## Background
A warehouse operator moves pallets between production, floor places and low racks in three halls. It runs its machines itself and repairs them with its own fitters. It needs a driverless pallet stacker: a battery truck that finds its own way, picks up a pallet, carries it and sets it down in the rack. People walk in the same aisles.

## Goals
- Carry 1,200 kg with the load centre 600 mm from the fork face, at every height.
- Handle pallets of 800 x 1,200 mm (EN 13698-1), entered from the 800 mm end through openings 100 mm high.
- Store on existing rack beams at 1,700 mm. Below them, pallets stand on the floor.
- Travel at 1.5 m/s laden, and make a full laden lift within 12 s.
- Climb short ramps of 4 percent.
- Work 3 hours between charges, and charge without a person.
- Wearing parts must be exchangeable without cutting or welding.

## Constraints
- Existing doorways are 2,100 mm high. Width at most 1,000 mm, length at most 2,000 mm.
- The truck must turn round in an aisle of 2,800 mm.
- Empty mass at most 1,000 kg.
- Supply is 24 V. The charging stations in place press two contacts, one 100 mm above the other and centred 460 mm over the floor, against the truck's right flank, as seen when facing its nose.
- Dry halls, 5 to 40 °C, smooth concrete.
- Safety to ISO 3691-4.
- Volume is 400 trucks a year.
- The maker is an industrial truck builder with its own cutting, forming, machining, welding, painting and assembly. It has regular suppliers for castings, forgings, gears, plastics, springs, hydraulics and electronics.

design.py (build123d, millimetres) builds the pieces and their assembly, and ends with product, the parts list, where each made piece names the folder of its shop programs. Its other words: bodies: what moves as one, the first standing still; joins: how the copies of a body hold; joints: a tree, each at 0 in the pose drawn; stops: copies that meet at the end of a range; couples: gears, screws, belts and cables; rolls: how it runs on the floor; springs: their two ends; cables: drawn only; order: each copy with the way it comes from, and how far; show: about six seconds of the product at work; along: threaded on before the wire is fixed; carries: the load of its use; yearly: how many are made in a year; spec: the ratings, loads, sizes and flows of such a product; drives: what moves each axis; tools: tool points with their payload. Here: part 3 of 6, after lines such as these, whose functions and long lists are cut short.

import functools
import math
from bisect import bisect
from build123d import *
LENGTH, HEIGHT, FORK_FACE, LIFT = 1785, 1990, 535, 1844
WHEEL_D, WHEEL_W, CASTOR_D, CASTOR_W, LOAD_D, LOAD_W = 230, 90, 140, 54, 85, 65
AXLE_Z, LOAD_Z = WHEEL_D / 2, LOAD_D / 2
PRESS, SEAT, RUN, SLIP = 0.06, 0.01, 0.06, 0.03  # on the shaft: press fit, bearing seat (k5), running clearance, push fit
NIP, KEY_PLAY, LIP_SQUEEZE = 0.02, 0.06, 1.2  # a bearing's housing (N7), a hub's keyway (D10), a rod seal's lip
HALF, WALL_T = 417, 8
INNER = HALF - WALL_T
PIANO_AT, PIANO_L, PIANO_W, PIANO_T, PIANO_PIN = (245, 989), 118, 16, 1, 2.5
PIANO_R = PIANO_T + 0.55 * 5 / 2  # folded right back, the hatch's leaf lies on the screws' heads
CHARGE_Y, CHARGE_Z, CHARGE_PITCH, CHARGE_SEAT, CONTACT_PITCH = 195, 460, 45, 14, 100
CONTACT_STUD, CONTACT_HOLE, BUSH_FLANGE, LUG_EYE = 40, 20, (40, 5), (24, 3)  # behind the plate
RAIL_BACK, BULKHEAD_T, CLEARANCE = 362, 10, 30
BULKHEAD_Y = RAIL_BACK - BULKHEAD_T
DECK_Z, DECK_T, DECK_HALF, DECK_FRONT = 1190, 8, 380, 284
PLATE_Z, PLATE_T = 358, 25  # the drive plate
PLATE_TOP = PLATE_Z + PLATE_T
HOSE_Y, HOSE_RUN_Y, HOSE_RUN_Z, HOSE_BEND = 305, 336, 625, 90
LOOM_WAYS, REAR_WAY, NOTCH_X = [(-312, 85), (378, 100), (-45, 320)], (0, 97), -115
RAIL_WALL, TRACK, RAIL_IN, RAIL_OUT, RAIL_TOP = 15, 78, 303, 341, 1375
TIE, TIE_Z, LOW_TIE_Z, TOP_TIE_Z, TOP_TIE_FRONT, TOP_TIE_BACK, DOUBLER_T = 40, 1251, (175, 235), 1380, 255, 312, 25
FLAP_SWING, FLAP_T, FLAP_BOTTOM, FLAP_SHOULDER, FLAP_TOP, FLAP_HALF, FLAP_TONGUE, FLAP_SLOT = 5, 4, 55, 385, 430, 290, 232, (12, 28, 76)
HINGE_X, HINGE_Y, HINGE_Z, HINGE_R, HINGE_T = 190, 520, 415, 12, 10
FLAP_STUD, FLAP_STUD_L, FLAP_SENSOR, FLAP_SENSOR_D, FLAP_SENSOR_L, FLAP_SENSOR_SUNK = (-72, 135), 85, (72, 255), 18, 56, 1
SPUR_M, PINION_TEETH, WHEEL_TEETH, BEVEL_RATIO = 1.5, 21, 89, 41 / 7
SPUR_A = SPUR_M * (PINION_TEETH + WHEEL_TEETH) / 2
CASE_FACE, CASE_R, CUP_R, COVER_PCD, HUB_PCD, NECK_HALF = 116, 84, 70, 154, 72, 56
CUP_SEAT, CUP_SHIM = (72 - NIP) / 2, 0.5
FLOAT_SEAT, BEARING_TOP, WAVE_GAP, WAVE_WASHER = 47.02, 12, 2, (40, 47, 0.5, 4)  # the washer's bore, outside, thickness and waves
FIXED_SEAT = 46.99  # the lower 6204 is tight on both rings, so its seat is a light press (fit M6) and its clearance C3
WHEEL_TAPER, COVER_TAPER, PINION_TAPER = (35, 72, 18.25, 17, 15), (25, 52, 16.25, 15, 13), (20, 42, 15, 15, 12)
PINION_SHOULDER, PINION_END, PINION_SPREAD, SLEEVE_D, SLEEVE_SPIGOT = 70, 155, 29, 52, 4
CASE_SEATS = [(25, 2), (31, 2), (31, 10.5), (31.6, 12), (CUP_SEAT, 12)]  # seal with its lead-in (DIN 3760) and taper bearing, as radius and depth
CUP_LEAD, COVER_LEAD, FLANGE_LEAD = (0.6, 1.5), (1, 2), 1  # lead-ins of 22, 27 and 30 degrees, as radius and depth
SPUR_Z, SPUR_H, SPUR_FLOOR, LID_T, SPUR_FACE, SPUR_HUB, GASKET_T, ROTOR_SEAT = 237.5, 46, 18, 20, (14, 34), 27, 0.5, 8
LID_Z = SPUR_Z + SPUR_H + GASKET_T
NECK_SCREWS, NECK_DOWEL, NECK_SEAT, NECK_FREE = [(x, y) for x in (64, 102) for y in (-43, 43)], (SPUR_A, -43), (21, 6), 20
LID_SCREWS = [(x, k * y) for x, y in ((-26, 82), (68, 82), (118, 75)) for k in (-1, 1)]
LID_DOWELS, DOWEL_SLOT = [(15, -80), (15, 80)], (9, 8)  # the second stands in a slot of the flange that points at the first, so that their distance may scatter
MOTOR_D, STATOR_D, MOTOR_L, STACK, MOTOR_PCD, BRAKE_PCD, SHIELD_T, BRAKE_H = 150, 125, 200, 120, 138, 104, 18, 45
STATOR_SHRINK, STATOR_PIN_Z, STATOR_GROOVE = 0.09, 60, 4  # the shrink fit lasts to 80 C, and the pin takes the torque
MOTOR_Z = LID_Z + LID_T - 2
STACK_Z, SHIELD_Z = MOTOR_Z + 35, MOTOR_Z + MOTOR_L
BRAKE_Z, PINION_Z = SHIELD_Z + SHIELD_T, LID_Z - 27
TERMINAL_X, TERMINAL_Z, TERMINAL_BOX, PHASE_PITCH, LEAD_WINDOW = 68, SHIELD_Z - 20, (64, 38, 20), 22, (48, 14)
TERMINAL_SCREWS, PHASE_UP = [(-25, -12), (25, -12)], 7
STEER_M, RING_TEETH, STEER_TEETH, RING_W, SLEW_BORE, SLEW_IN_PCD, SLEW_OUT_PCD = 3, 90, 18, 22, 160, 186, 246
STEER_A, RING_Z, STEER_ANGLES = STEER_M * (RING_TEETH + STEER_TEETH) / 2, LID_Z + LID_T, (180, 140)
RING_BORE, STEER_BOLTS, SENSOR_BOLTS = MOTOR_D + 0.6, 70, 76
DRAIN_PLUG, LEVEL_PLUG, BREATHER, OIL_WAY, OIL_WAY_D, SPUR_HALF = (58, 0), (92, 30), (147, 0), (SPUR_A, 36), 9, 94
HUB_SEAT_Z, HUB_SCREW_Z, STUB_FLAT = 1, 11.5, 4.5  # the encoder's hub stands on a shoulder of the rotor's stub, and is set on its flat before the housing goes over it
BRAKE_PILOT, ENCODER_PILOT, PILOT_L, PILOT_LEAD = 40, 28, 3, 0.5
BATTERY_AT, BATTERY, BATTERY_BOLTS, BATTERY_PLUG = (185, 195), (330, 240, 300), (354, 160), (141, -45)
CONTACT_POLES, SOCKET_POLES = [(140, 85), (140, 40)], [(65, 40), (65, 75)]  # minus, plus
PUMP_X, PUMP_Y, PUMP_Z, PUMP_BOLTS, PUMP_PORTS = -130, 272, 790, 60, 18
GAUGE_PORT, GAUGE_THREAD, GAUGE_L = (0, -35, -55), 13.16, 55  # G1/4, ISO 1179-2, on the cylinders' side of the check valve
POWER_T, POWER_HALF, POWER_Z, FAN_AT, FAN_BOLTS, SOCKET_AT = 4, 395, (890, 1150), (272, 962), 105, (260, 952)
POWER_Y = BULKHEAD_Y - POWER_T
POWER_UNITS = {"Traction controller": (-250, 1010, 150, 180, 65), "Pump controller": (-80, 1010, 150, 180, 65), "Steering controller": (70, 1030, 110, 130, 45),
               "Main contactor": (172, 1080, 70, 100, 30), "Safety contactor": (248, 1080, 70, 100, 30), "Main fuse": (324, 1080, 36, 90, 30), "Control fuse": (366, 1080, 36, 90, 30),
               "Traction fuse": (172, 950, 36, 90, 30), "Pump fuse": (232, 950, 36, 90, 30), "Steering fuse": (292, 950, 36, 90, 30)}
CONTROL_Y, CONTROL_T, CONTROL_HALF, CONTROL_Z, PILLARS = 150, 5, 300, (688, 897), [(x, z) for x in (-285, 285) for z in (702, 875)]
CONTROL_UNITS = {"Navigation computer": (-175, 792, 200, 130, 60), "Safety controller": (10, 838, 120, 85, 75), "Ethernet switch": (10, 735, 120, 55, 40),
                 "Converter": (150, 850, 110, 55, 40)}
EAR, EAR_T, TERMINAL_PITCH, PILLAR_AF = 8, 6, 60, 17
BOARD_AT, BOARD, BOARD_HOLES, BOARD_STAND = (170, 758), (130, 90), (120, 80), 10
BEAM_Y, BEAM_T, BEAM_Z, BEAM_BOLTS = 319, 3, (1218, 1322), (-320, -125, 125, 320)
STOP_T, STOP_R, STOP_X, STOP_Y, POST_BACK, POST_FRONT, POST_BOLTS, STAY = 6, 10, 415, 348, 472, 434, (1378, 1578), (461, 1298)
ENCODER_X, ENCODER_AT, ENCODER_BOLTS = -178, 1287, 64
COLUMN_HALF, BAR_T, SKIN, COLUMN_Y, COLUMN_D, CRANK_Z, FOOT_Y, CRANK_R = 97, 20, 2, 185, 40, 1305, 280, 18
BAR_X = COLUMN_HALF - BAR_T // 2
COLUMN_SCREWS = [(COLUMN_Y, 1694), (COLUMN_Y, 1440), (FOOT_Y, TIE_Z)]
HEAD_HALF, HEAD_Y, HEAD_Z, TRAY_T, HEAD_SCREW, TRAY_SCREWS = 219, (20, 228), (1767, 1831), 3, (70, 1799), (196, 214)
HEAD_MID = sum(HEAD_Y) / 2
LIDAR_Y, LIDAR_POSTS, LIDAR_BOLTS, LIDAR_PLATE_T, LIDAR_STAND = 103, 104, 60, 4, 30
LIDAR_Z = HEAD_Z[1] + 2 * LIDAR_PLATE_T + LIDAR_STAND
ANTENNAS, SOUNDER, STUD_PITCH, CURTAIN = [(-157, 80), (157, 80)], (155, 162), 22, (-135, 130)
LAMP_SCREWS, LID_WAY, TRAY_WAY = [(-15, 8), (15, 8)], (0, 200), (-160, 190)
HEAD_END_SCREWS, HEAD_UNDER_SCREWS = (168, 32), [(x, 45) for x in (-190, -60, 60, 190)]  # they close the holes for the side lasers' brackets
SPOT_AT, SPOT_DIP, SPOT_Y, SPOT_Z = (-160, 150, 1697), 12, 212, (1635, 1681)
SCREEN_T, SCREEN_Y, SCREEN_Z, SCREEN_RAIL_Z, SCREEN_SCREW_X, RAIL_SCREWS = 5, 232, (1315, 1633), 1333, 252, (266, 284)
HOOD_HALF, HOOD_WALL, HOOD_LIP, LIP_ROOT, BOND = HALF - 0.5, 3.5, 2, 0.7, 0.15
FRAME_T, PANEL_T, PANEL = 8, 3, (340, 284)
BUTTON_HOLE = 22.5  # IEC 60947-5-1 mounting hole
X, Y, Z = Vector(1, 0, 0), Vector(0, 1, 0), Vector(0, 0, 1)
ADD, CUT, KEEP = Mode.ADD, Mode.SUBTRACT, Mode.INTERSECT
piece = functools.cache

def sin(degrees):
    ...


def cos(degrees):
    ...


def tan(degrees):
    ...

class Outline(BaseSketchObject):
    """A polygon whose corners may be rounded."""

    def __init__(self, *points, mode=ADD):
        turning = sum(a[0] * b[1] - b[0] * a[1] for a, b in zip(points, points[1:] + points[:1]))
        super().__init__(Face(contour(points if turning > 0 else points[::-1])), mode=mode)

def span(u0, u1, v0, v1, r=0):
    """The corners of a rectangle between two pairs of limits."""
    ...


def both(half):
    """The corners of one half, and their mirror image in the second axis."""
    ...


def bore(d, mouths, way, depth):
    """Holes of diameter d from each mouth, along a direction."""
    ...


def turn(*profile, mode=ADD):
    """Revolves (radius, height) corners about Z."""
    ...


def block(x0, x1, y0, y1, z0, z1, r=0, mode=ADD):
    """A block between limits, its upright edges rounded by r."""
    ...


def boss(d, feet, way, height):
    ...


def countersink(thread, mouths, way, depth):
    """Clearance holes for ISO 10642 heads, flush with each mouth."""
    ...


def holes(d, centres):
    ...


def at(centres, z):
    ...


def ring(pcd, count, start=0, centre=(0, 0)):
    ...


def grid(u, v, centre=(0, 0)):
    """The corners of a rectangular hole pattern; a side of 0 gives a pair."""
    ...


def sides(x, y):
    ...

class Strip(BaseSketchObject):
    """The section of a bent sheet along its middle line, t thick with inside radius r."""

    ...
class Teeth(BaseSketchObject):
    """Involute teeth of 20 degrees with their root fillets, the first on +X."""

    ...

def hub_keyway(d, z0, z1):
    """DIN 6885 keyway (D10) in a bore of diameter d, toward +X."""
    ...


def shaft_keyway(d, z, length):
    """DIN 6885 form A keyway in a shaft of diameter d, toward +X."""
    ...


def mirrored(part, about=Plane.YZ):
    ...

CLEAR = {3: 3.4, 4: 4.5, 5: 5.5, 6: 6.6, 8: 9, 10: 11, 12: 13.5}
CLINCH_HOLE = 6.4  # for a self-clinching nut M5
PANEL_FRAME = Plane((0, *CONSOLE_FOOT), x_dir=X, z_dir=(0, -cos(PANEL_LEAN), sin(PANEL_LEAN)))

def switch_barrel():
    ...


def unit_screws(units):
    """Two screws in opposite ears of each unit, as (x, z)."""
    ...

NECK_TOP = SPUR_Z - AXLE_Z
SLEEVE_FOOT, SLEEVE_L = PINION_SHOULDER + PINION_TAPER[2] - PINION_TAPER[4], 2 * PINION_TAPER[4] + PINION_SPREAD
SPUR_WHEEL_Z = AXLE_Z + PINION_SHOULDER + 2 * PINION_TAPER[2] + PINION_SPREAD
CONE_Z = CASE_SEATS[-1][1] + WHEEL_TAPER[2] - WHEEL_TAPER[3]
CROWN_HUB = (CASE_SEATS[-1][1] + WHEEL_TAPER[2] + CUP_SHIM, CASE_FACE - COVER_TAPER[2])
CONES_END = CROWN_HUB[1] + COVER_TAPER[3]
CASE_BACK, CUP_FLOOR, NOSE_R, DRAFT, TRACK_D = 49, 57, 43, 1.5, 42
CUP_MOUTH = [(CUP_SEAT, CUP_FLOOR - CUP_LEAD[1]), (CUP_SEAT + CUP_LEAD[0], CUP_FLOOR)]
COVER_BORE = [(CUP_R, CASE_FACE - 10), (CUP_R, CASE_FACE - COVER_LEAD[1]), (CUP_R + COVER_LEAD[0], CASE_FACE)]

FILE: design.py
SHAFT_Z, ENCODER_Z = PINION_Z + 0.5, BRAKE_Z + BRAKE_H
# Keys: the shaft's diameter, the middle along it, the length
CROWN_KEY, SPUR_KEY, PINION_KEY, BRAKE_KEY = (28, 66, 45), (20, PINION_END - 13, 22), (14, 11, 16), (15, BRAKE_Z + 12 - SHAFT_Z, 16)
STEER_PINION_Z = RING_Z + 1
STEER_KEY = (20, STEER_PINION_Z + 11.5 - PLATE_TOP, 18)


def case_hollow(top):
    return [(0, CUP_FLOOR), (CUP_R - 3.5, CUP_FLOOR, 5), (CUP_R - 2, CASE_FACE), (CUP_R - 2, top), (0, top)]


def case_casting(stock):
    """The cup with its bearing nose and neck, drafted from the cover face, without its cored hollow."""
    top = CASE_FACE + stock
    with BuildPart() as part:
        turn((0, 0), (NOSE_R, 0, 4), (NOSE_R + CASE_BACK * tan(DRAFT), CASE_BACK, 5), (CASE_R - (CASE_FACE - CASE_BACK) * tan(DRAFT), CASE_BACK, 6), (CASE_R + stock * tan(DRAFT), top), (0, top))
        with BuildSketch(Plane.XY.offset(top)):
            Outline(*span(-NECK_TOP - 4, -40, -NECK_HALF - stock * tan(DRAFT), NECK_HALF + stock * tan(DRAFT), 4))
        extrude(amount=CASE_BACK + 1 - top, taper=DRAFT)
    return part.part


@piece
def make_gear_case():
    with BuildPart() as part:
        add(case_casting(0))
        turn(*case_hollow(CASE_FACE + 1), mode=CUT)
        block(-NECK_TOP - 10, -NECK_TOP, -60, 60, 0, CASE_FACE, mode=CUT)
        turn((0, 0), (25, 0), *CASE_SEATS, *CUP_MOUTH, (CUP_MOUTH[-1][0], COVER_BORE[0][1]), *COVER_BORE, (0, CASE_FACE), mode=CUT)
        bore(SLEEVE_D, [(-NECK_TOP, 0, SPUR_A)], X, NECK_TOP - SLEEVE_FOOT + CUP_SHIM)
        bore(42, [(-NECK_TOP, 0, SPUR_A)], X, 62)
        bore(OIL_WAY_D, [(-NECK_TOP, *OIL_WAY[::-1])], X, 72)
        bore(8, [(-NECK_TOP, *NECK_DOWEL[::-1])], X, 12)
        bore(CLEAR[10], [(-NECK_TOP, y, z) for z, y in NECK_SCREWS], X, NECK_FREE)
        bore(10, [(NECK_FREE - NECK_TOP, y, z) for z, y in NECK_SCREWS], X, 28)
        bore(6, at(ring(COVER_PCD, 6, 30), CASE_FACE), -Z, 16)
    return part.part


@piece
def make_case_cover():
    spigot, seat = CUP_R - RUN / 2, (52 - NIP) / 2
    with BuildPart() as part:
        turn((26.5, -16), (33, -16), (33, -8), (spigot - 0.6, -8), (spigot, -7), (spigot, -5.5), (68, -5.5), (68, -2.1), (spigot, -2.1), (spigot, 0), (CASE_R, 0), (CASE_R, 7), (CASE_R - 1, 8),
             (36, 8), (32, 12), (0, 12), (0, 7), (22, 7), (22, CUP_SHIM), (seat, CUP_SHIM), (seat, -15.5))
        bore(CLEAR[6], at(ring(COVER_PCD, 6, 30), 0), Z, 8)
        bore(12, at([DRAIN_PLUG], -8), Z, 16)
    return part.part


@piece
def make_wheel_shaft():
    seat, near, far, end = lambda d: (d + SEAT) / 2, CROWN_HUB[0] - 1, CROWN_HUB[1] - 0.5, CONES_END - 0.5
    with BuildPart() as part:  # the seal's track is hardened and plunge ground without lead, Ra 0.4 (DIN 3760)
        turn((0, -30), (19, -30), (19.95, -29), (19.95, -20), (49, -20), (50, -19), (50, -7), (49, -6), (TRACK_D / 2, -6), (TRACK_D / 2, CONE_Z - 2), (TRACK_D / 2 - 0.7, CONE_Z), (seat(35), CONE_Z),
             (seat(35), near - 0.5), (17, near), (13.99, near), (13.99, far - 0.5), (13.5, far), (seat(25), far), (seat(25), end - 0.8), (12, end), (0, end))
        bore(10, at(ring(HUB_PCD, 5), -20), Z, 14)
        bore(8, [(0, 0, end)], -Z, 20)
        shaft_keyway(*CROWN_KEY)
    return part.part


@piece
def make_end_washer():
    with BuildPart() as part:
        turn((4.5, 0), (14.5, 0), (14.5, 5), (4.5, 5))
        countersink(8, [(0, 0, 5)], -Z, 5)
    return part.part


@piece
def make_drive_tyre():
    with BuildPart() as part:
        turn((95, -WHEEL_W / 2), (WHEEL_D / 2, -WHEEL_W / 2, 5), (WHEEL_D / 2, WHEEL_W / 2, 5), (95, WHEEL_W / 2))
    return part.part


@piece
def make_drive_rim():
    with BuildPart() as part:
        turn((20, -32), (80, -32), (86, -WHEEL_W / 2), (95, -WHEEL_W / 2), (95, WHEEL_W / 2), (88, WHEEL_W / 2), (84, -20, 6), (20, -20))
        bore(CLEAR[10], at(ring(HUB_PCD, 5), -32), Z, 12)
    return part.part


@piece
def make_cone(inside, outside, width, cone, cup):
    """The inner ring of a taper roller bearing with its rollers; the cup's back lies at z = 0."""
    with BuildPart() as part:
        turn((inside / 2, width - cone), ((0.43 - 0.07 * cone / width) * outside, width - cone), (0.43 * outside, width), (inside / 2, width))
    return part.part


@piece
def make_cup(inside, outside, width, cone, cup):
    with BuildPart() as part:
        turn((0.36 * outside + 0.03, 0), (outside / 2, 0), (outside / 2, cup), ((0.36 + 0.07 * cup / width) * outside + 0.03, cup))
    return part.part


@piece
def make_crown_wheel():
    with BuildPart() as part:
        turn((14, CROWN_HUB[0]), (22, CROWN_HUB[0]), (22, 60), (64, 60), (64, 68.4), (46, 72), (44, 68), (22, 68), (22, 92), (16, CROWN_HUB[1]), (14, CROWN_HUB[1]))
        hub_keyway(28, *CROWN_HUB)
    return part.part


@piece
def make_bevel_pinion():
    seat, hub = 10 + SEAT / 2, SPUR_WHEEL_Z - AXLE_Z
    with BuildPart() as part:
        turn((0, 46), (10, 46), (14, 66), (13, 68), (13, PINION_SHOULDER), (seat, PINION_SHOULDER), (seat, hub), (10, hub), (10, PINION_END), (0, PINION_END))
        bore(8, [(0, 0, PINION_END)], -Z, 14)
        shaft_keyway(*SPUR_KEY)
    return part.part


@piece
def make_pinion_sleeve():
    r, seat, cup = (SLEEVE_D - SLIP) / 2, (PINION_TAPER[1] - NIP) / 2, PINION_TAPER[4]
    with BuildPart() as part:  # holds two taper roller bearings back to back, 50 apart at their pressure centres; the shims at its ends set the mesh
        turn((seat + 0.5, 0), (r - 0.5, 0), (r, 1), (r, SLEEVE_L - 1), (r - 0.5, SLEEVE_L), (seat + 0.5, SLEEVE_L), (seat, SLEEVE_L - 0.5), (seat, SLEEVE_L - cup), (18, SLEEVE_L - cup), (18, cup), (seat, cup), (seat, 0.5))
    return part.part


@piece
def make_pinion_spacer():
    with BuildPart() as part:  # faced at assembly to give the bearings their preload
        turn(*span(10.1, 13, 0, PINION_SPREAD))
    return part.part


@piece
def make_spur_wheel():
    with BuildPart() as part:
        with BuildSketch(Plane.XY.offset(SPUR_FACE[0])):
            Teeth(SPUR_M, WHEEL_TEETH)
        extrude(amount=SPUR_FACE[1] - SPUR_FACE[0])
        turn((0, 0), (14, 0), (14, 2), (18, 2), (18, SPUR_FACE[0]), (0, SPUR_FACE[0]))
        bore(20, [(0, 0, 0)], Z, SPUR_HUB)
        bore(32, [(0, 0, SPUR_HUB)], Z, SPUR_FACE[1] - SPUR_HUB)
        hub_keyway(20, 0, SPUR_HUB)
    return part.part


def keyed_pinion(module, teeth, shaft):
    with BuildPart() as part:
        with BuildSketch():
            Teeth(module, teeth)
            Circle(shaft / 2, mode=CUT)
        extrude(amount=RING_W)
        hub_keyway(shaft, 0, RING_W)
    return part.part


@piece
def make_motor_pinion():
    return keyed_pinion(SPUR_M, PINION_TEETH, 14)


@piece
def make_steering_pinion():
    return keyed_pinion(STEER_M, STEER_TEETH, 20)


SPUR_NOSE = [(122, SPUR_HALF, 30), (160, 28, 60), (160, -28, 60), (122, -SPUR_HALF, 30)]
SPUR_OUTLINE = [(-40, SPUR_HALF, 14), *SPUR_NOSE, (-40, -SPUR_HALF, 14)]
SPUR_ROOM, PINION_ROOM, PINION_FLOOR = SPUR_M * (WHEEL_TEETH + 2) + 5.5, 50, 8

FLANGE_SCREWS = ring(MOTOR_PCD, 5)[1:]  # none over the spur wheel, where it would open the oil room


@piece
def make_spur_case():
    with BuildPart() as part:
        with BuildSketch():
            Outline(*SPUR_OUTLINE)
        extrude(amount=SPUR_H)
        bore(SPUR_ROOM, [(SPUR_A, 0, SPUR_FLOOR)], Z, SPUR_H)
        bore(PINION_ROOM, [(0, 0, PINION_FLOOR)], Z, SPUR_H)
        bore(42, [(SPUR_A, 0, 0)], Z, SPUR_H)
        bore(SLEEVE_D, [(SPUR_A, 0, 0)], Z, SLEEVE_SPIGOT)
        bore(OIL_WAY_D, at([OIL_WAY], 0), Z, SPUR_FLOOR)
        bore(8, at([NECK_DOWEL], 0), Z, 10)
        bore(12, [(LEVEL_PLUG[0], -SPUR_HALF, LEVEL_PLUG[1])], Y, 30)
        bore(CLEAR[10], at(NECK_SCREWS, 0), Z, SPUR_FLOOR)
        bore(NECK_SEAT[0], at(NECK_SCREWS, NECK_SEAT[1]), Z, SPUR_FLOOR)
        bore(8, at(LID_SCREWS, SPUR_H), -Z, 22)
        bore(8, at(LID_DOWELS, SPUR_H), -Z, 12)
    return part.part


@piece
def make_lid_gasket():
    with BuildPart() as part:
        with BuildSketch():
            Outline(*SPUR_OUTLINE)
            holes(SPUR_ROOM, [(SPUR_A, 0)])
            holes(PINION_ROOM, [(0, 0)])
            holes(CLEAR[8], LID_SCREWS + LID_DOWELS)
        extrude(amount=GASKET_T)
    return part.part


@piece
def make_breather():
    with BuildPart() as part:
        turn((0, -8), (4, -8), (4, 0), (5, 0), (5, 14, 2), (0, 14))
        with BuildSketch():
            RegularPolygon(5.5, 6, major_radius=False)
        extrude(amount=6)
    return part.part


@piece
def make_motor_flange():
    with BuildPart() as part:
        with BuildSketch():
            Outline((-107, 107, 100), (60, 107, 30), *SPUR_NOSE, (60, -107, 30), (-107, -107, 100))
            holes(40, [(0, 0)])
            holes(8, [LID_DOWELS[0], BREATHER])
            with Locations(LID_DOWELS[1]):
                SlotOverall(*DOWEL_SLOT, rotation=90, mode=CUT)
        extrude(amount=LID_T)
        bore(MOTOR_D, [(0, 0, LID_T - 2)], Z, 2)
        bore(FIXED_SEAT, [(0, 0, ROTOR_SEAT)], Z, LID_T)
        for r, z, inward in ((20, 0, FLANGE_LEAD), (FIXED_SEAT / 2, LID_T - 2, -FLANGE_LEAD)):  # lead-ins for the seal and the bearing
            turn((0, z), (r + FLANGE_LEAD * tan(30), z), (r, z + inward), (0, z + inward), mode=CUT)
        bore(10, at(ring(SLEW_IN_PCD, 6), LID_T), -Z, 15)
        countersink(8, at(LID_SCREWS, LID_T), -Z, LID_T)
        countersink(6, at(FLANGE_SCREWS, 0), Z, LID_T)
    return part.part


@piece
def make_motor_housing():
    r, room, shoulder, z = (MOTOR_D - RUN) / 2, STATOR_D / 2, STACK_Z - MOTOR_Z, TERMINAL_Z - MOTOR_Z
    fins = [p for h in range(90, 146, 11) for p in ((r, h), (r - 5, h), (r - 5, h + 6), (r, h + 6))]
    with BuildPart() as part:
        turn((room - 2, 0), (r - 0.5, 0), (r, 0.5), *fins, (r, MOTOR_L - 0.5), (r - 0.5, MOTOR_L), (room + 0.6, MOTOR_L), (room, MOTOR_L - 1), (room, shoulder), (room - 2, shoulder))
        bore(6, at(FLANGE_SCREWS, 0), Z, 18)
        bore(6, at(ring(MOTOR_PCD, 4, 45), MOTOR_L), -Z, 18)
        bore(8, [(-r, 0, STATOR_PIN_Z)], X, 16)
        block(TERMINAL_X, r, -r, r, 2 * z - MOTOR_L, MOTOR_L, mode=CUT)  # the terminal block's face
        with BuildSketch(Plane.YZ.offset(TERMINAL_X)), Locations((0, z + PHASE_UP)):
            RectangleRounded(*LEAD_WINDOW, 5)
        extrude(amount=-16, mode=CUT)
        bore(5, [(TERMINAL_X, y, z + up) for y, up in TERMINAL_SCREWS], -X, 16)
    return part.part


@piece
def make_stator():
    r = (STATOR_D + STATOR_SHRINK) / 2
    with BuildPart() as part:
        turn((36, 0), (40, 0), (40, -22, 6), (57, -22, 6), (57, 0), (r, 0), (r, STACK), (57, STACK), (57, STACK + 22, 6), (40, STACK + 22, 6), (40, STACK), (36, STACK))
        block(-r, STATOR_GROOVE - STATOR_D / 2, -4.03, 4.03, 0, STACK, mode=CUT)
    return part.part


@piece
def make_terminal_block():
    width, height, depth = TERMINAL_BOX
    with BuildPart() as part:  # the stator's tails come into its back, and the controller's cables on its studs
        block(-width / 2, width / 2, -height / 2, height / 2, 0, depth, r=3)
        boss(16, [(k * PHASE_PITCH, PHASE_UP, depth) for k in (-1, 0, 1)], Z, 14)
        bore(CLEAR[5], at(TERMINAL_SCREWS, 0), Z, depth)
    return part.part


@piece
def make_rotor():
    with BuildPart() as part:
        turn((12.5, 0), (22, 0), (22, -10), (34, -10), (35.6, 0), (35.6, STACK), (34, STACK + 10), (22, STACK + 10), (22, STACK), (12.5, STACK))
    return part.part


@piece
def make_rotor_shaft():
    h, seat, core, stub = lambda z: z - SHAFT_Z, (20 + SEAT) / 2, (25 + PRESS) / 2, (10 - SLIP) / 2
    with BuildPart() as part:
        turn((0, 0), (6.5, 0), (6.99, 0.5), (6.99, h(PINION_Z + RING_W)), (9.5, h(PINION_Z + RING_W)), (seat, h(PINION_Z + RING_W) + 1), (seat, h(LID_Z + ROTOR_SEAT + 14)), (13.5, h(LID_Z + ROTOR_SEAT + 14)),
             (13.5, h(STACK_Z - 10)), (15, h(STACK_Z - 10)), (15, h(STACK_Z)), (core, h(STACK_Z)), (core, h(SHIELD_Z - 3)), (12, h(SHIELD_Z - 2)), (seat, h(SHIELD_Z - 2)),
             (seat, h(SHIELD_Z + 13)), (9.5, h(SHIELD_Z + 14)), (7.49, h(SHIELD_Z + 14)), (7.49, h(BRAKE_Z + 30)), (7, h(BRAKE_Z + 31)),
             (7, h(ENCODER_Z + HUB_SEAT_Z)), (stub, h(ENCODER_Z + HUB_SEAT_Z)), (stub, h(ENCODER_Z + 14.5)), (4.5, h(ENCODER_Z + 15)), (0, h(ENCODER_Z + 15)))
        block(STUB_FLAT, 6, -6, 6, h(ENCODER_Z + HUB_SCREW_Z - 4), h(ENCODER_Z + 16), mode=CUT)
        bore(5, [(0, 0, 0)], Z, 14)
        shaft_keyway(*PINION_KEY)
        shaft_keyway(*BRAKE_KEY)
    return part.part


@piece
def make_end_shield():
    spigot, seat, pilot, floor = (STATOR_D - RUN) / 2, FLOAT_SEAT / 2, BRAKE_PILOT / 2, BEARING_TOP + WAVE_GAP
    with BuildPart() as part:  # the upper bearing slides in its seat, so that the lower one alone places the rotor
        turn((24, -4), (spigot - 0.5, -4), (spigot, -3.5), (spigot, 0), (MOTOR_D / 2, 0), (MOTOR_D / 2, SHIELD_T - 1), (MOTOR_D / 2 - 1, SHIELD_T),
             (pilot + PILOT_LEAD, SHIELD_T), (pilot, SHIELD_T - PILOT_LEAD), (pilot, floor), (seat, floor), (seat, -3.5))
        bore(CLEAR[6], at(ring(MOTOR_PCD, 4, 45), 0), Z, SHIELD_T)
        bore(6, at(ring(BRAKE_PCD, 3, 60), -4), Z, SHIELD_T + 4)
    return part.part


@piece
def make_wave_washer():
    inside, outside, t, waves = WAVE_WASHER
    rise = lambda a: (WAVE_GAP - t) * (1 + cos(waves * a)) / 2
    rims = [Edge.make_spline([(d / 2 * cos(a), d / 2 * sin(a), rise(a)) for a in range(3, 360, 3)]) for d in (inside, outside)]
    with BuildPart() as part:  # at its fitted height; it is open at one crest, and clings to the seat's wall
        extrude(Face.make_surface_from_curves(*rims), t, dir=Z)
    return part.part


@piece
def make_brake():
    pilot, seat = (BRAKE_PILOT - RUN) / 2, ENCODER_PILOT / 2
    with BuildPart() as part:
        turn((16, -PILOT_L), (pilot - PILOT_LEAD, -PILOT_L), (pilot, PILOT_LEAD - PILOT_L), (pilot, 0), (60, 0), (60, BRAKE_H - 2), (58, BRAKE_H),
             (seat + PILOT_LEAD, BRAKE_H), (seat, BRAKE_H - PILOT_LEAD), (seat, 13.2), (45, 13.2), (45, 4.8), (16, 4.8))
        bore(CLEAR[6], at(ring(BRAKE_PCD, 3, 60), 0), Z, BRAKE_H)
        bore(4, at(sides(24, 0), BRAKE_H), -Z, 10)
    return part.part


@piece
def make_brake_disc():
    with BuildPart() as part:
        turn((7.5, 2), (13, 2), (13, 5), (44, 5), (44, 13), (13, 13), (13, 22), (7.5, 22))
        hub_keyway(15, 2, 22)
    return part.part


@piece
def make_motor_encoder():
    pilot = (ENCODER_PILOT - RUN) / 2
    with BuildPart() as part:
        turn((10 + PILOT_LEAD, -PILOT_L), (pilot - PILOT_LEAD, -PILOT_L), (pilot, PILOT_LEAD - PILOT_L), (pilot, 0), (30, 0), (30, 4), (19, 4), (19, 24), (0, 24), (0, 17), (10, 17), (10, PILOT_LEAD - PILOT_L))
        bore(CLEAR[4], at(sides(24, 0), 0), Z, 4)
    return part.part


@piece
def make_encoder_hub():
    with BuildPart() as part:  # carries the pole ring that both read heads sense, across 0.5 of air
        turn((5, HUB_SEAT_Z + 0.5), (5.5, HUB_SEAT_Z), (9.5, HUB_SEAT_Z), (9.5, 15), (5, 15))
        bore(3, [(0, 0, HUB_SCREW_Z)], X, 10)
    return part.part


# ---- Steering

@piece
def make_steering_gear():
    spigot = (SLEW_BORE - RUN) / 2
    with BuildPart() as part:
        with BuildSketch():
            Teeth(STEER_M, RING_TEETH)
            holes(CLEAR[10], ring(SLEW_IN_PCD, 6))
        extrude(amount=RING_W)
        turn((0, RING_W), (spigot, RING_W), (spigot, RING_W + 2.5), (spigot - 0.5, RING_W + 3), (0, RING_W + 3))
        bore(RING_BORE, [(0, 0, 0)], Z, RING_W + 3)
    return part.part


@piece
def make_slewing_inner():
    with BuildPart() as part:
        turn((SLEW_BORE / 2, 0), (106, 0), (106, 12), (109, 16), (106, 20), (106, 28), (SLEW_BORE / 2, 28))
        bore(CLEAR[10], at(ring(SLEW_IN_PCD, 6), 0), Z, 28)
        bore(17.5, at(ring(SLEW_IN_PCD, 6), 18), Z, 10)
    return part.part


@piece
def make_slewing_outer():
    with BuildPart() as part:
        turn((106.05, 4), (135, 4), (135, 32), (106.05, 32), (106.05, 20), (109.05, 16), (106.05, 12))
        bore(10, at(ring(SLEW_OUT_PCD, 6, 30), 4), Z, 28)
    return part.part


def shaft_nose():
    turn((13.03, -PLATE_T), (20, -PLATE_T), (20, 0), (13.03, 0))
    bore(26.06, [(0, 0, 0)], Z, 10)
    bore(32.1, [(0, 0, -15.05)], Z, 10.1)


@piece
def make_steering_motor():
    with BuildPart() as part:
        block(-45, 45, -45, 45, 0, 10, r=8)
        turn((0, 10), (38, 10), (38, 95), (40, 95), (40, 225), (30, 225), (30, 255, 4), (0, 255))
        block(-22, 22, -54, -30, 175, 215, r=3)
        bore(CLEAR[8], at(grid(STEER_BOLTS, STEER_BOLTS), 0), Z, 10)
        shaft_nose()
    return part.part


@piece
def make_angle_sensor():
    with BuildPart() as part:
        with BuildSketch():
            SlotOverall(SENSOR_BOLTS + 20, 44)
            holes(CLEAR[8], grid(SENSOR_BOLTS, 0))
        extrude(amount=10)
        turn((0, 10), (22, 10), (22, 24), (29, 24), (29, 70, 4), (0, 70))
        shaft_nose()
    return part.part


@piece
def make_steering_shaft():
    end = STEER_PINION_Z + 0.5 - PLATE_TOP
    with BuildPart() as part:
        turn((0, end), (10, end), (10, end + RING_W - 0.5), (13, end + RING_W - 0.5), (13, -15), (16, -15), (16, -5), (13, -5), (13, 8), (0, 8))
        bore(8, [(0, 0, end)], Z, 14)
        shaft_keyway(*STEER_KEY)
    return part.part


# ================================================================ Supply and controls

@piece
def make_battery():
    (w, d, h), (x, y), feet = BATTERY, BATTERY_PLUG, BATTERY_BOLTS[0] / 2 + 12
    with BuildPart() as part:
        block(-w / 2, w / 2, -d / 2, d / 2, 0, h - 14, r=8)
        block(-w / 2 + 6, w / 2 - 6, -d / 2 + 6, d / 2 - 6, h - 14, h - 10, r=8)
        block(-feet, feet, -d / 2 + 20, d / 2 - 20, 0, 6, r=6)
        bore(CLEAR[10], at(grid(*BATTERY_BOLTS), 0), Z, 6)
        boss(22, at(CONTACT_POLES + SOCKET_POLES, h - 10), Z, 10)
        block(-40, 40, 20, 70, h - 10, h, r=4)
        block(x - 18, x + 18, y - 45, y + 45, h - 10, h, r=4)
    return part.part


PLUG_H = 75


@piece
def make_battery_plug():
    with BuildPart() as part:  # EN 1175, 320 A: pulled by its handle, it leaves the whole truck dead
        block(-18, 18, -45, 45, 0, PLUG_H, r=4)
        with BuildSketch(Plane.YZ.offset(18)):
            Outline(*span(-40, 40, 35, PLUG_H + 45, 10))
            Outline(*span(-30, 30, PLUG_H + 5, PLUG_H + 33, 6), mode=CUT)
        extrude(amount=8)
    return part.part


@piece
def make_valve_block():
    with BuildPart() as part:
        block(-35, 35, -57, BULKHEAD_Y - PUMP_Y, -55, 55, r=3)
        bore(10, [(0, BULKHEAD_Y - PUMP_Y, z) for z in (-PUMP_BOLTS / 2, PUMP_BOLTS / 2)], -Y, 20)
        boss(22, at(sides(PUMP_PORTS, HOSE_RUN_Y - PUMP_Y), -55), -Z, 16)
        boss(20, [(0, 0, 55)], Z, 24)  # relief valve
        bore(GAUGE_THREAD, [GAUGE_PORT], Z, 14)
    return part.part


@piece
def make_pressure_sensor():
    with BuildPart() as part:
        turn((0, -12), (GAUGE_THREAD / 2, -12), (GAUGE_THREAD / 2, 0), (10, 0), (10, GAUGE_L - 12), (6, GAUGE_L - 12), (6, GAUGE_L), (0, GAUGE_L))
        with BuildSketch():
            RegularPolygon(11, 6, major_radius=False)
        extrude(amount=10)
    return part.part


@piece
def make_pump_motor():
    with BuildPart() as part:
        turn((0, 0), (54, 0), (54, 14), (62, 14), (62, 190), (56, 215, 8), (0, 215))
        boss(12, [(-50, y, 160) for y in (-22, 0, 22)], -X, 24)
    return part.part


@piece
def make_oil_tank():
    with BuildPart() as part:
        turn((47, 0), (50, 0), (50, 16), (47, 16))
        block(-68, 68, -68, 68, 16, 260, r=25)
        block(-65, 65, -65, 65, 19, 257, r=22, mode=CUT)
        bore(94, [(0, 0, 0)], Z, 20)
        boss(40, [(-66, 0, 200)], -X, 22)
    return part.part


@piece
def make_gear_pump():
    with BuildPart() as part:
        block(-32, 32, -30, 30, 0, 75, r=14)
        boss(18, [(18, 0, 75)], Z, 50)
        boss(44, [(30, 0, 125)], Z, 40)  # suction strainer
    return part.part


@piece
def make_lowering_valve():
    with BuildPart() as part:
        turn((0, 0), (12, 0), (12, 8), (19, 8), (19, 44), (8, 44), (8, 52), (0, 52))
    return part.part


@piece
def make_unit(w, h, depth, hole, studs=0):
    """A boxed control unit on a foot with two ears; studs: a row of terminals on its front."""
    with BuildPart() as part:
        with BuildSketch():
            RectangleRounded(w, h + 4 * EAR, 4)
            holes(hole, [(k * (w / 2 - EAR), k * (h / 2 + EAR)) for k in (-1, 1)])
        extrude(amount=EAR_T)
        block(-w / 2, w / 2, -h / 2, h / 2, EAR_T, depth, r=5)
        if studs:
            boss(14, [((k - (studs - 1) / 2) * 26, 20 - h / 2, depth) for k in range(studs)], Z, 10)
        block(-w / 4, w / 4, h / 2 - 26, h / 2 - 8, depth, depth + 10, r=3)  # keyed signal socket
    return part.part


@piece
def make_switchgear(w, h, depth, body):
    """A contactor or fuse holder: two M8 terminals, and its coil or fuse link between them."""
    with BuildPart() as part:
        with BuildSketch():
            RectangleRounded(w, h + 4 * EAR, 4)
            holes(CLEAR[6], [(k * (w / 2 - EAR), k * (h / 2 + EAR)) for k in (-1, 1)])
        extrude(amount=EAR_T)
        block(-w / 2, w / 2, -h / 2, h / 2, EAR_T, depth, r=4)
        block(2 - w / 2, w / 2 - 2, -17, 17, depth, depth + body, r=4)
        bore(8, at(grid(0, TERMINAL_PITCH), depth), -Z, 14)
    return part.part


def terminal(name, k):
    x, z = POWER_UNITS[name][:2]
    return x, z + k * TERMINAL_PITCH / 2


BUS_ENDS, BUS_T = [terminal("Main contactor", -1), *(terminal(f"{name} fuse", 1) for name in ("Traction", "Pump", "Steering"))], 3
BUS_Y = POWER_Y - POWER_UNITS["Main contactor"][4]
LINKS = [(terminal("Main contactor", 1), terminal("Safety contactor", 1)), (terminal("Safety contactor", -1), terminal("Main fuse", -1))]


@piece
def make_bus_bar():
    (x, top), (_, z), _, (right, _) = BUS_ENDS
    with BuildPart() as part:
        with BuildSketch():
            Outline((x - 12, z - 12, 4), (right + 12, z - 12, 4), (right + 12, z + 12, 4), (x + 12, z + 12, 4), (x + 12, top + 12, 4), (x - 12, top + 12, 4))
            holes(CLEAR[8], BUS_ENDS)
        extrude(amount=BUS_T)
    return part.part


@piece
def make_link_bar():
    length = LINKS[0][1][0] - LINKS[0][0][0]
    with BuildPart() as part:
        with BuildSketch():
            Outline(*span(-12, length + 12, -12, 12, 4))
            holes(CLEAR[8], [(0, 0), (length, 0)])
        extrude(amount=BUS_T)
    return part.part


@piece
def make_power_plate():
    x, y, front = POWER_HALF - POWER_T / 2, BULKHEAD_Y - POWER_T / 2, FAN_AT[0] - 66
    with BuildPart() as part:
        with BuildSketch(Plane.XY.offset(POWER_Z[0])):
            Strip((-x, front), (-x, y), (x, y), (x, front), t=POWER_T, r=POWER_T + 1)
        extrude(amount=POWER_Z[1] - POWER_Z[0])
        with BuildSketch(Plane.YZ):
            Outline((front, 1035), (305, POWER_Z[1]), (front, POWER_Z[1]))
        extrude(amount=HALF, both=True, mode=CUT)
        bore(CLEAR[6], [(x, BULKHEAD_Y, z) for x, z in unit_screws(POWER_UNITS)], -Y, POWER_T)
        bore(110, [(-POWER_HALF, *FAN_AT)], X, POWER_T)
        bore(4, [(-POWER_HALF, *p) for p in grid(FAN_BOLTS, FAN_BOLTS, FAN_AT)], X, POWER_T)
        bore(44, [(POWER_HALF, *SOCKET_AT)], -X, POWER_T)
        bore(4, [(POWER_HALF, *p) for p in grid(0, 70, SOCKET_AT)], -X, POWER_T)
    return part.part


@piece
def make_fan():
    with BuildPart() as part:  # frame and impeller in one
        with BuildSketch():
            RectangleRounded(120, 120, 6)
            Circle(57, mode=CUT)
            Circle(22)
            with PolarLocations(39, 7):
                Rectangle(40, 9, rotation=20)
            holes(CLEAR[4], grid(FAN_BOLTS, FAN_BOLTS))
        extrude(amount=25)
    return part.part


@piece
def make_charging_socket():
    with BuildPart() as part:
        block(-26, 26, -43, 43, 0, 6, r=6)
        turn((0, -12), (21, -12), (21, 45), (0, 45))
        bore(10, at(sides(10, 0), -12), Z, 25)
        bore(4, at(grid(0, 24), -12), Z, 18)  # pilot contacts, which make last and break first
        bore(CLEAR[4], at(grid(0, 70), 0), Z, 6)
    return part.part


@piece
def make_control_plate():
    with BuildPart() as part:
        with BuildSketch():
            Outline(*span(-CONTROL_HALF, CONTROL_HALF, *CONTROL_Z, 8))
            holes(CLEAR[8], PILLARS)
            holes(5, unit_screws(CONTROL_UNITS))
            holes(4.2, grid(*BOARD_HOLES, BOARD_AT))
        extrude(amount=CONTROL_T)
    return part.part


PILLAR_L = BULKHEAD_Y - CONTROL_Y - CONTROL_T


@piece
def make_pillar():
    with BuildPart() as part:
        with BuildSketch():
            RegularPolygon(PILLAR_AF / 2, 6, major_radius=False)
        extrude(amount=PILLAR_L)
        bore(8, [(0, 0, 0)], Z, 18)
        bore(8, [(0, 0, PILLAR_L)], -Z, 18)
    return part.part


@piece
def make_interface_board():
    with BuildPart() as part:
        with BuildSketch():
            Rectangle(*BOARD)
            holes(3.2, grid(*BOARD_HOLES))
        extrude(amount=1.6)
    return part.part


# ================================================================ Cross beam, column, head and guard

@piece
def make_cross_beam():
    with BuildPart() as part:
        with BuildSketch():
            Outline(*span(-RAIL_OUT, RAIL_OUT, *BEAM_Z, 3))
            Outline(*span(NOTCH_X - 6, NOTCH_X + 6, BEAM_Z[0] - 10, BEAM_Z[0] + 11, 5), mode=CUT)
            holes(CLEAR[10], [(x, TIE_Z) for x in (*BEAM_BOLTS, -BAR_X, BAR_X)])
            holes(CLINCH_HOLE, grid(ENCODER_BOLTS, 0, (ENCODER_X, ENCODER_AT)))
        extrude(amount=BEAM_T)
    return part.part


@piece
def make_right_stop_bracket():
    x, y, z0, z1 = STOP_X - STOP_T / 2, BEAM_Y - STOP_T / 2, TIE_Z - 22, TIE_Z + 22
    with BuildPart() as part:
        with BuildSketch(Plane.XY.offset(z0)):
            Strip((BEAM_BOLTS[-1] - 18, y), (x, y), (x, POST_BACK), t=STOP_T, r=STOP_R)
        extrude(amount=SCREEN_Z[1] - z0)
        with BuildSketch(Plane.YZ):
            Outline((y - 5, z0), (POST_FRONT - 20, z0), (POST_BACK, STAY[1] - 16), (POST_BACK, SCREEN_Z[1]), (POST_FRONT, SCREEN_Z[1]), (POST_FRONT, 1418),
                    (POST_FRONT - 21, 1418, 4), (POST_FRONT - 21, SCREEN_Z[0]), (375, SCREEN_Z[0], 4), (375, z1), (y - 5, z1))
            holes(BUTTON_HOLE, [(STOP_Y, TIE_Z)])
            holes(CLEAR[8], [STAY])
            holes(6, [((POST_FRONT + POST_BACK) / 2, z) for z in POST_BOLTS])
        extrude(amount=HALF, mode=KEEP)
        bore(CLEAR[10], [(BEAM_BOLTS[-1], BEAM_Y, TIE_Z)], -Y, STOP_T)
    return part.part


@piece
def make_left_stop_bracket():
    return mirrored(make_right_stop_bracket())


@piece
def make_guard_stay():
    with BuildPart() as part:  # braces the guard's post against the outer rail
        turn(*span(CLEAR[8] / 2, 8, 0, STOP_X - STOP_T - RAIL_OUT))
    return part.part


@piece
def make_stop_collar():
    with BuildPart() as part:
        switch_barrel()
        turn((0, 0), (19, 0), (19, 3), (15, 9), (0, 9))
    return part.part


@piece
def make_stop_button():
    with BuildPart() as part:
        turn((0, 9), (10, 9), (10, 15), (19, 16), (19, 27, 5), (0, 28.5))
    return part.part


@piece
def make_height_encoder():
    with BuildPart() as part:
        block(-22, 22, -66, 10, 0, 36, r=5)
        with BuildSketch():
            RectangleRounded(ENCODER_BOLTS + 16, 20, 4)
            holes(CLEAR[5], grid(ENCODER_BOLTS, 0))
        extrude(amount=5)
        boss(8, [(0, 10, 24)], Y, 12)
    return part.part


@piece
def make_column_bar():
    front, back, foot, crank, deck = COLUMN_Y + SKIN, COLUMN_Y + COLUMN_D - SKIN, FOOT_Y + SKIN, CRANK_Z + SKIN, DECK_Z + DECK_T
    with BuildPart() as part:
        with BuildSketch(Plane.YZ):
            Outline((foot, deck), (BEAM_Y, deck), (BEAM_Y, CRANK_Z + COLUMN_D - SKIN), (back, CRANK_Z + COLUMN_D - SKIN, 3 * SKIN), (back, HEAD_Z[0]), (front, HEAD_Z[0]),
                    (front, crank, CRANK_R), (foot, crank, CRANK_R))
            holes(6, [(y, SCREEN_RAIL_Z) for y in RAIL_SCREWS])
            holes(6, [(SPOT_Y - 14, z) for z in spot_bolts()])
        extrude(amount=BAR_T / 2, both=True)
        bore(5, [(0, y + SKIN, z) for y, z in COLUMN_SCREWS], Y, 11)
        bore(10, [(0, BEAM_Y, TIE_Z)], -Y, 17)
        bore(10, [(0, FOOT_Y + COLUMN_D / 2, deck)], Z, 22)
        bore(6, [(0, y, HEAD_Z[0]) for y in TRAY_SCREWS], -Z, 18)
    return part.part


def spot_bolts():
    return SPOT_Z[0] + 11, SPOT_Z[1] - 11


@piece
def make_column_front():
    with BuildPart() as part:
        with BuildSketch(Plane.YZ):
            Outline((FOOT_Y, DECK_Z + DECK_T + 1), (FOOT_Y + SKIN, DECK_Z + DECK_T + 1), (FOOT_Y + SKIN, CRANK_Z + SKIN, CRANK_R + SKIN), (COLUMN_Y + SKIN, CRANK_Z + SKIN, CRANK_R - 1),
                    (COLUMN_Y + SKIN, HEAD_Z[0] - 1), (COLUMN_Y, HEAD_Z[0] - 1), (COLUMN_Y, CRANK_Z, CRANK_R - 1 + SKIN), (FOOT_Y, CRANK_Z, CRANK_R))
        extrude(amount=COLUMN_HALF, both=True)
        bore(CLEAR[5], [(k * BAR_X, y, z) for y, z in COLUMN_SCREWS for k in (-1, 1)], Y, SKIN)
    return part.part


@piece
def make_column_back():
    y, z = COLUMN_Y + COLUMN_D - SKIN / 2, CRANK_Z + COLUMN_D - SKIN / 2
    with BuildPart() as part:
        with BuildSketch(Plane.YZ):
            Strip((BEAM_Y, z), (y, z), (y, HEAD_Z[0]), t=SKIN, r=3 * SKIN)
        extrude(amount=2 * COLUMN_HALF, both=True)
        with BuildSketch(Plane.XZ):
            Outline(*both([(COLUMN_HALF, CRANK_Z), (COLUMN_HALF, HEAD_Z[0] - 18, 45), (185, HEAD_Z[0] - 3), (185, HEAD_Z[0])]))
        extrude(amount=-RAIL_BACK, mode=KEEP)
    return part.part


def curtain_screws():
    return grid(2 * STUD_PITCH, 0, CURTAIN)


@piece
def make_head_tray():
    front, back, z = HEAD_Y[0] + SKIN + TRAY_T / 2, HEAD_Y[1] - SKIN - TRAY_T / 2, HEAD_Z[0] + TRAY_T / 2
    with BuildPart() as part:
        with BuildSketch(Plane.YZ):
            Strip((front, HEAD_SCREW[1] + 14), (front, z), (back, z), (back, HEAD_SCREW[1] + 14), t=TRAY_T, r=TRAY_T + 1)
        extrude(amount=HEAD_HALF - TRAY_T, both=True)
        bore(CLINCH_HOLE, [(x, HEAD_Y[0], z) for x, z in sides(*HEAD_SCREW)], Y, HEAD_Y[1])
        bore(CLEAR[6], [(k * BAR_X, y, HEAD_Z[0]) for y in TRAY_SCREWS for k in (-1, 1)], Z, TRAY_T)
        bore(CLEAR[4], at(curtain_screws(), HEAD_Z[0]), Z, TRAY_T)
        bore(10, at([CURTAIN, TRAY_WAY], HEAD_Z[0]), Z, TRAY_T)
        bore(5, at(HEAD_UNDER_SCREWS, HEAD_Z[0]), Z, TRAY_T)
        block(-60, 60, COLUMN_Y + 4, COLUMN_Y + 26, HEAD_Z[0], HEAD_Z[0] + TRAY_T, r=8, mode=CUT)
    return part.part


@piece
def make_head_end():
    middle = sum(HEAD_Z) / 2
    with BuildPart() as part:
        with BuildSketch():
            Outline((HEAD_Y[0], HEAD_Z[0], 2), (HEAD_Y[1], HEAD_Z[0], 2), (HEAD_Y[1], HEAD_Z[1], 10), (HEAD_Y[0], HEAD_Z[1], 10))
            with Locations(*[(HEAD_MID + k * y, middle) for k in (-1, 1) for y in (46, 56, 66)]):
                SlotOverall(36, 4, rotation=90, mode=CUT)
            holes(10, [(HEAD_MID, middle)])
            holes(5, grid(*HEAD_END_SCREWS, (HEAD_MID, middle)))
            holes(CLEAR[4], [(HEAD_MID + y, middle + z) for y, z in LAMP_SCREWS])
        extrude(amount=TRAY_T)
    return part.part


def lid_screws():
    return [p for centre in (*ANTENNAS, SOUNDER) for p in grid(STUD_PITCH, 0, centre)]


@piece
def make_head_lid():
    front, back, z = HEAD_Y[0] + SKIN / 2, HEAD_Y[1] - SKIN / 2, HEAD_Z[1] - SKIN / 2
    with BuildPart() as part:
        with BuildSketch(Plane.YZ):
            Strip((front, HEAD_Z[0]), (front, z), (back, z), (back, HEAD_Z[0]), t=SKIN, r=8)
        extrude(amount=HEAD_HALF - TRAY_T - 0.5, both=True)
        bore(CLEAR[5], [(x, HEAD_Y[0], z) for x, z in sides(*HEAD_SCREW)], Y, HEAD_Y[1])
        bore(CLEAR[6], at(grid(LIDAR_POSTS, LIDAR_POSTS, (0, LIDAR_Y)), HEAD_Z[1]), -Z, SKIN)
        bore(CLEAR[4], at(lid_screws(), HEAD_Z[1]), -Z, SKIN)
        bore(8, at([*ANTENNAS, SOUNDER], HEAD_Z[1]), -Z, SKIN)
        bore(20, [(*LID_WAY, HEAD_Z[1])], -Z, SKIN)
    return part.part


@piece
def make_grommet(hole, way, sheet):
    rim = hole / 2 + 1
    with BuildPart() as part:
        turn((way / 2, -2), (rim - 1, -2), (rim, 0), (hole / 2, 0), (hole / 2, sheet), (rim, sheet), (rim - 1, sheet + 2), (way / 2, sheet + 2))
    return part.part


@piece
def make_lidar_plate():
    with BuildPart() as part:
        with BuildSketch():
            RectangleRounded(LIDAR_POSTS + 22, LIDAR_POSTS + 22, 11)
            holes(CLEAR[6], grid(LIDAR_POSTS, LIDAR_POSTS))
            holes(CLEAR[5], grid(LIDAR_BOLTS, LIDAR_BOLTS))
        extrude(amount=LIDAR_PLATE_T)
    return part.part


@piece
def make_lidar_post():
    with BuildPart() as part:
        turn((3, 0), (7.5, 0), (8, 0.5), (8, LIDAR_STAND - 0.5), (7.5, LIDAR_STAND), (3, LIDAR_STAND))
    return part.part


def lidar_part(*side):
    with BuildPart() as part:
        block(-53, 53, -53, 53, 0, 63, r=30)
        chamfer(part.faces().sort_by(Axis.Z)[-1].edges(), 5)
        with BuildSketch(Plane.YZ):
            Outline(*side)
        extrude(amount=60, both=True, mode=KEEP)
        bore(5, at(grid(LIDAR_BOLTS, LIDAR_BOLTS), 0), Z, 9)
    return part.part


@piece
def make_lidar_base():
    with BuildPart() as part:
        add(lidar_part((-60, 0), (60, 0), (60, 36), (-60, 16)))
        boss(14, [(x, 52, 16) for x in (-18, 0, 18)], Y, 30)
    return part.part


@piece
def make_lidar_body():
    return lidar_part((-60, 16), (60, 36), (60, 70), (-60, 70))


@piece
def make_lidar_window():
    with BuildPart() as part:
        turn((0, 63), (35, 63), (31, 111), (0, 111))
    return part.part


@piece
def make_lidar_cap():
    top = HEIGHT - LIDAR_Z
    with BuildPart() as part:
        turn((0, 111), (43, 111), (43, top - 5), (34, top), (0, top))
    return part.part


def puck(d, height):
    with BuildPart() as part:
        turn((0, 0), (d / 2, 0), (d / 2, height, 3), (0, height))
        bore(4, at(grid(STUD_PITCH, 0), 0), Z, 8)
    return part.part


@piece
def make_antenna():
    return puck(36, 46)


@piece
def make_sounder():
    return puck(75, 18)


LAMP_OUTLINE = [(-34, 30, 10), (-28, -12, 30), (0, -36, 12), (28, -12, 30), (34, 30, 10)]


@piece
def make_lamp_base():
    with BuildPart() as part:
        with BuildSketch():
            Outline(*LAMP_OUTLINE)
        extrude(amount=8)
        bore(4, at(LAMP_SCREWS, 0), Z, 7)
    return part.part


@piece
def make_lamp_lens():
    with BuildPart() as part:
        with BuildSketch(Plane.XY.offset(8)):
            Outline(*LAMP_OUTLINE)
        extrude(amount=20, taper=14)
        fillet(part.faces().sort_by(Axis.Z)[-1].edges(), 4)
    return part.part


@piece
def make_curtain_laser():
    with BuildPart() as part:
        block(-28, 28, -25, 25, -12, 0, r=6)
        turn((0, -12), (20, -12), (16, -28, 4), (0, -28))
        bore(4, at(grid(2 * STUD_PITCH, 0), 0), -Z, 8)
    return part.part


@piece
def make_spot_bracket():
    x = -COLUMN_HALF - TRAY_T / 2
    with BuildPart() as part:
        with BuildSketch(Plane.XY.offset(SPOT_Z[0])):
            Strip((x, SPOT_Y - 24), (x, SPOT_Y + TRAY_T / 2), (SPOT_AT[0] - 18, SPOT_Y + TRAY_T / 2), t=TRAY_T, r=TRAY_T)
        extrude(amount=SPOT_Z[1] - SPOT_Z[0])
        bore(CLEAR[6], [(-COLUMN_HALF, SPOT_Y - 14, z) for z in spot_bolts()], -X, TRAY_T)
        bore(CLEAR[8], [(SPOT_AT[0], SPOT_Y, sum(SPOT_Z) / 2)], Y, TRAY_T)
    return part.part


SPOT_FRAME = Plane((0, 0, 0), x_dir=X, z_dir=(0, -cos(SPOT_DIP), -sin(SPOT_DIP)))

@piece
def make_spot_lamp():
    back, foot = SPOT_Y - SPOT_AT[1], sum(SPOT_Z) / 2 - SPOT_AT[2]
    with BuildPart() as part:
        with BuildSketch(SPOT_FRAME.offset(-30)):
            SlotOverall(108, 68)
        extrude(amount=70)
        fillet(part.edges().filter_by(lambda e: abs(SPOT_FRAME.to_local_coords(e.center()).Z + 30) < 1), 14)
        with BuildSketch(SPOT_FRAME.offset(40)):
            SlotOverall(96, 56)
        extrude(amount=-6, mode=CUT)
        block(-12, 12, 10, back, foot - 12, foot + 14, r=3)
        bore(8, [(0, back, foot)], -Y, 16)
    return part.part


@piece
def make_spot_lens():
    with BuildPart() as part:
        turn((0, 34), (20, 34), (20, 36), (12, 40, 15), (0, 41))
    return part.part


@piece
def make_mast_guard():
    x, y = STOP_X + SCREEN_T / 2, SCREEN_Y + SCREEN_T / 2
    with BuildPart() as part:
        with BuildSketch(Plane.XY.offset(SCREEN_Z[0])):
            Strip((-x, POST_BACK), (-x, y), (x, y), (x, POST_BACK), t=SCREEN_T, r=2 * SCREEN_T)
        extrude(amount=SCREEN_Z[1] - SCREEN_Z[0])
        block(-COLUMN_HALF - 2, COLUMN_HALF + 2, 0, FOOT_Y, SCREEN_Z[0], CRANK_Z + COLUMN_D + 3, mode=CUT)
        bore(7, [(x, SCREEN_Y, z) for x, z in sides(SCREEN_SCREW_X, SCREEN_RAIL_Z)], Y, SCREEN_T)
        bore(7, [(-HALF - 10, (POST_FRONT + POST_BACK) / 2, z) for z in POST_BOLTS], X, 2 * HALF + 20)
    return part.part


@piece
def make_guard_rail():
    x, y = COLUMN_HALF + STOP_T / 2, SCREEN_Y + SCREEN_T + STOP_T / 2
    with BuildPart() as part:
        with BuildSketch():
            Strip((x, RAIL_SCREWS[1] + 10), (x, y), (STOP_X - 12, y), t=STOP_T, r=STOP_R)
        extrude(amount=18, both=True)
        bore(CLEAR[6], [(COLUMN_HALF, y, 0) for y in RAIL_SCREWS], X, STOP_T)
        bore(6, [(SCREEN_SCREW_X, SCREEN_Y + SCREEN_T, 0)], Y, STOP_T)
    return part.part


@piece
def make_guard_post():
    with BuildPart() as part:
        with BuildSketch():
            Outline(*span(POST_FRONT, POST_BACK, *SCREEN_Z, 3))
            holes(CLEAR[6], [((POST_FRONT + POST_BACK) / 2, z) for z in POST_BOLTS])
        extrude(amount=TRAY_T)
    return part.part


# ================================================================ Places

FLIP, OVER, LEFT_RIGHT = Rot(0, 180, 0), Rot(180, 0, 0), (-1, 1)


def seat(point, way, x_dir=None):
    return Plane(point, x_dir=x_dir, z_dir=way).location


def along(x, y=0, z=0):
    """For a plate drawn in (y, z), its thickness running toward +x."""
    return Plane.YZ.offset(x).location * Pos(y, z)


def across(y, x=0, z=0):
    """For a plate drawn in (x, z), its thickness running toward the nose."""
    return Plane.XZ.offset(-y).location * Pos(x, z)


def handed(x, y, z):
    """A piece drawn for the right side, and the same turned over for the left."""
    return [Pos(-x, y, z) * FLIP, Pos(x, y, z)]


def outward(x, y, z):
    return [seat((k * x, y, z), k * X, k * Y) for k in LEFT_RIGHT]


def inward(x, y, z):
    return [place * OVER for place in outward(x, y, z)]


def upon(frame, centres, z=0):
    return [frame * Pos(x, y, z) for x, y in centres]


def under(frame, centres, z=0):
    return [place * OVER for place in upon(frame, centres, z)]


FLOOR, MIDDLE = Location(), [(0, 0)]
PANEL_FACE = PANEL_FRAME.location * Pos(0, 0, -HOOD_WALL - FRAME_T)
CHARGER = along(HALF, CHARGE_Y, CHARGE_Z)
# Inward along each contact's stud: bush, washer, thin nut, lug and nut, so that the lug is clamped between metal
CONTACT_STUDS, CONTACT_NUT_Z = under(along(INNER, CHARGE_Y, CHARGE_Z), grid(0, CONTACT_PITCH)), BUSH_FLANGE[1] + 2.5
CONTACT_LUG_Z, PIANO = CONTACT_NUT_Z + 6, across(PIANO_AT[0], HALF + PIANO_R, PIANO_AT[1])
FLAP = Pos(0, HINGE_Y, HINGE_Z) * Rot(FLAP_SWING, 0, 0) * Pos(0, -HINGE_Y, -HINGE_Z)
FLAP_SEAT = FLAP * across(FORK_FACE, *FLAP_STUD)
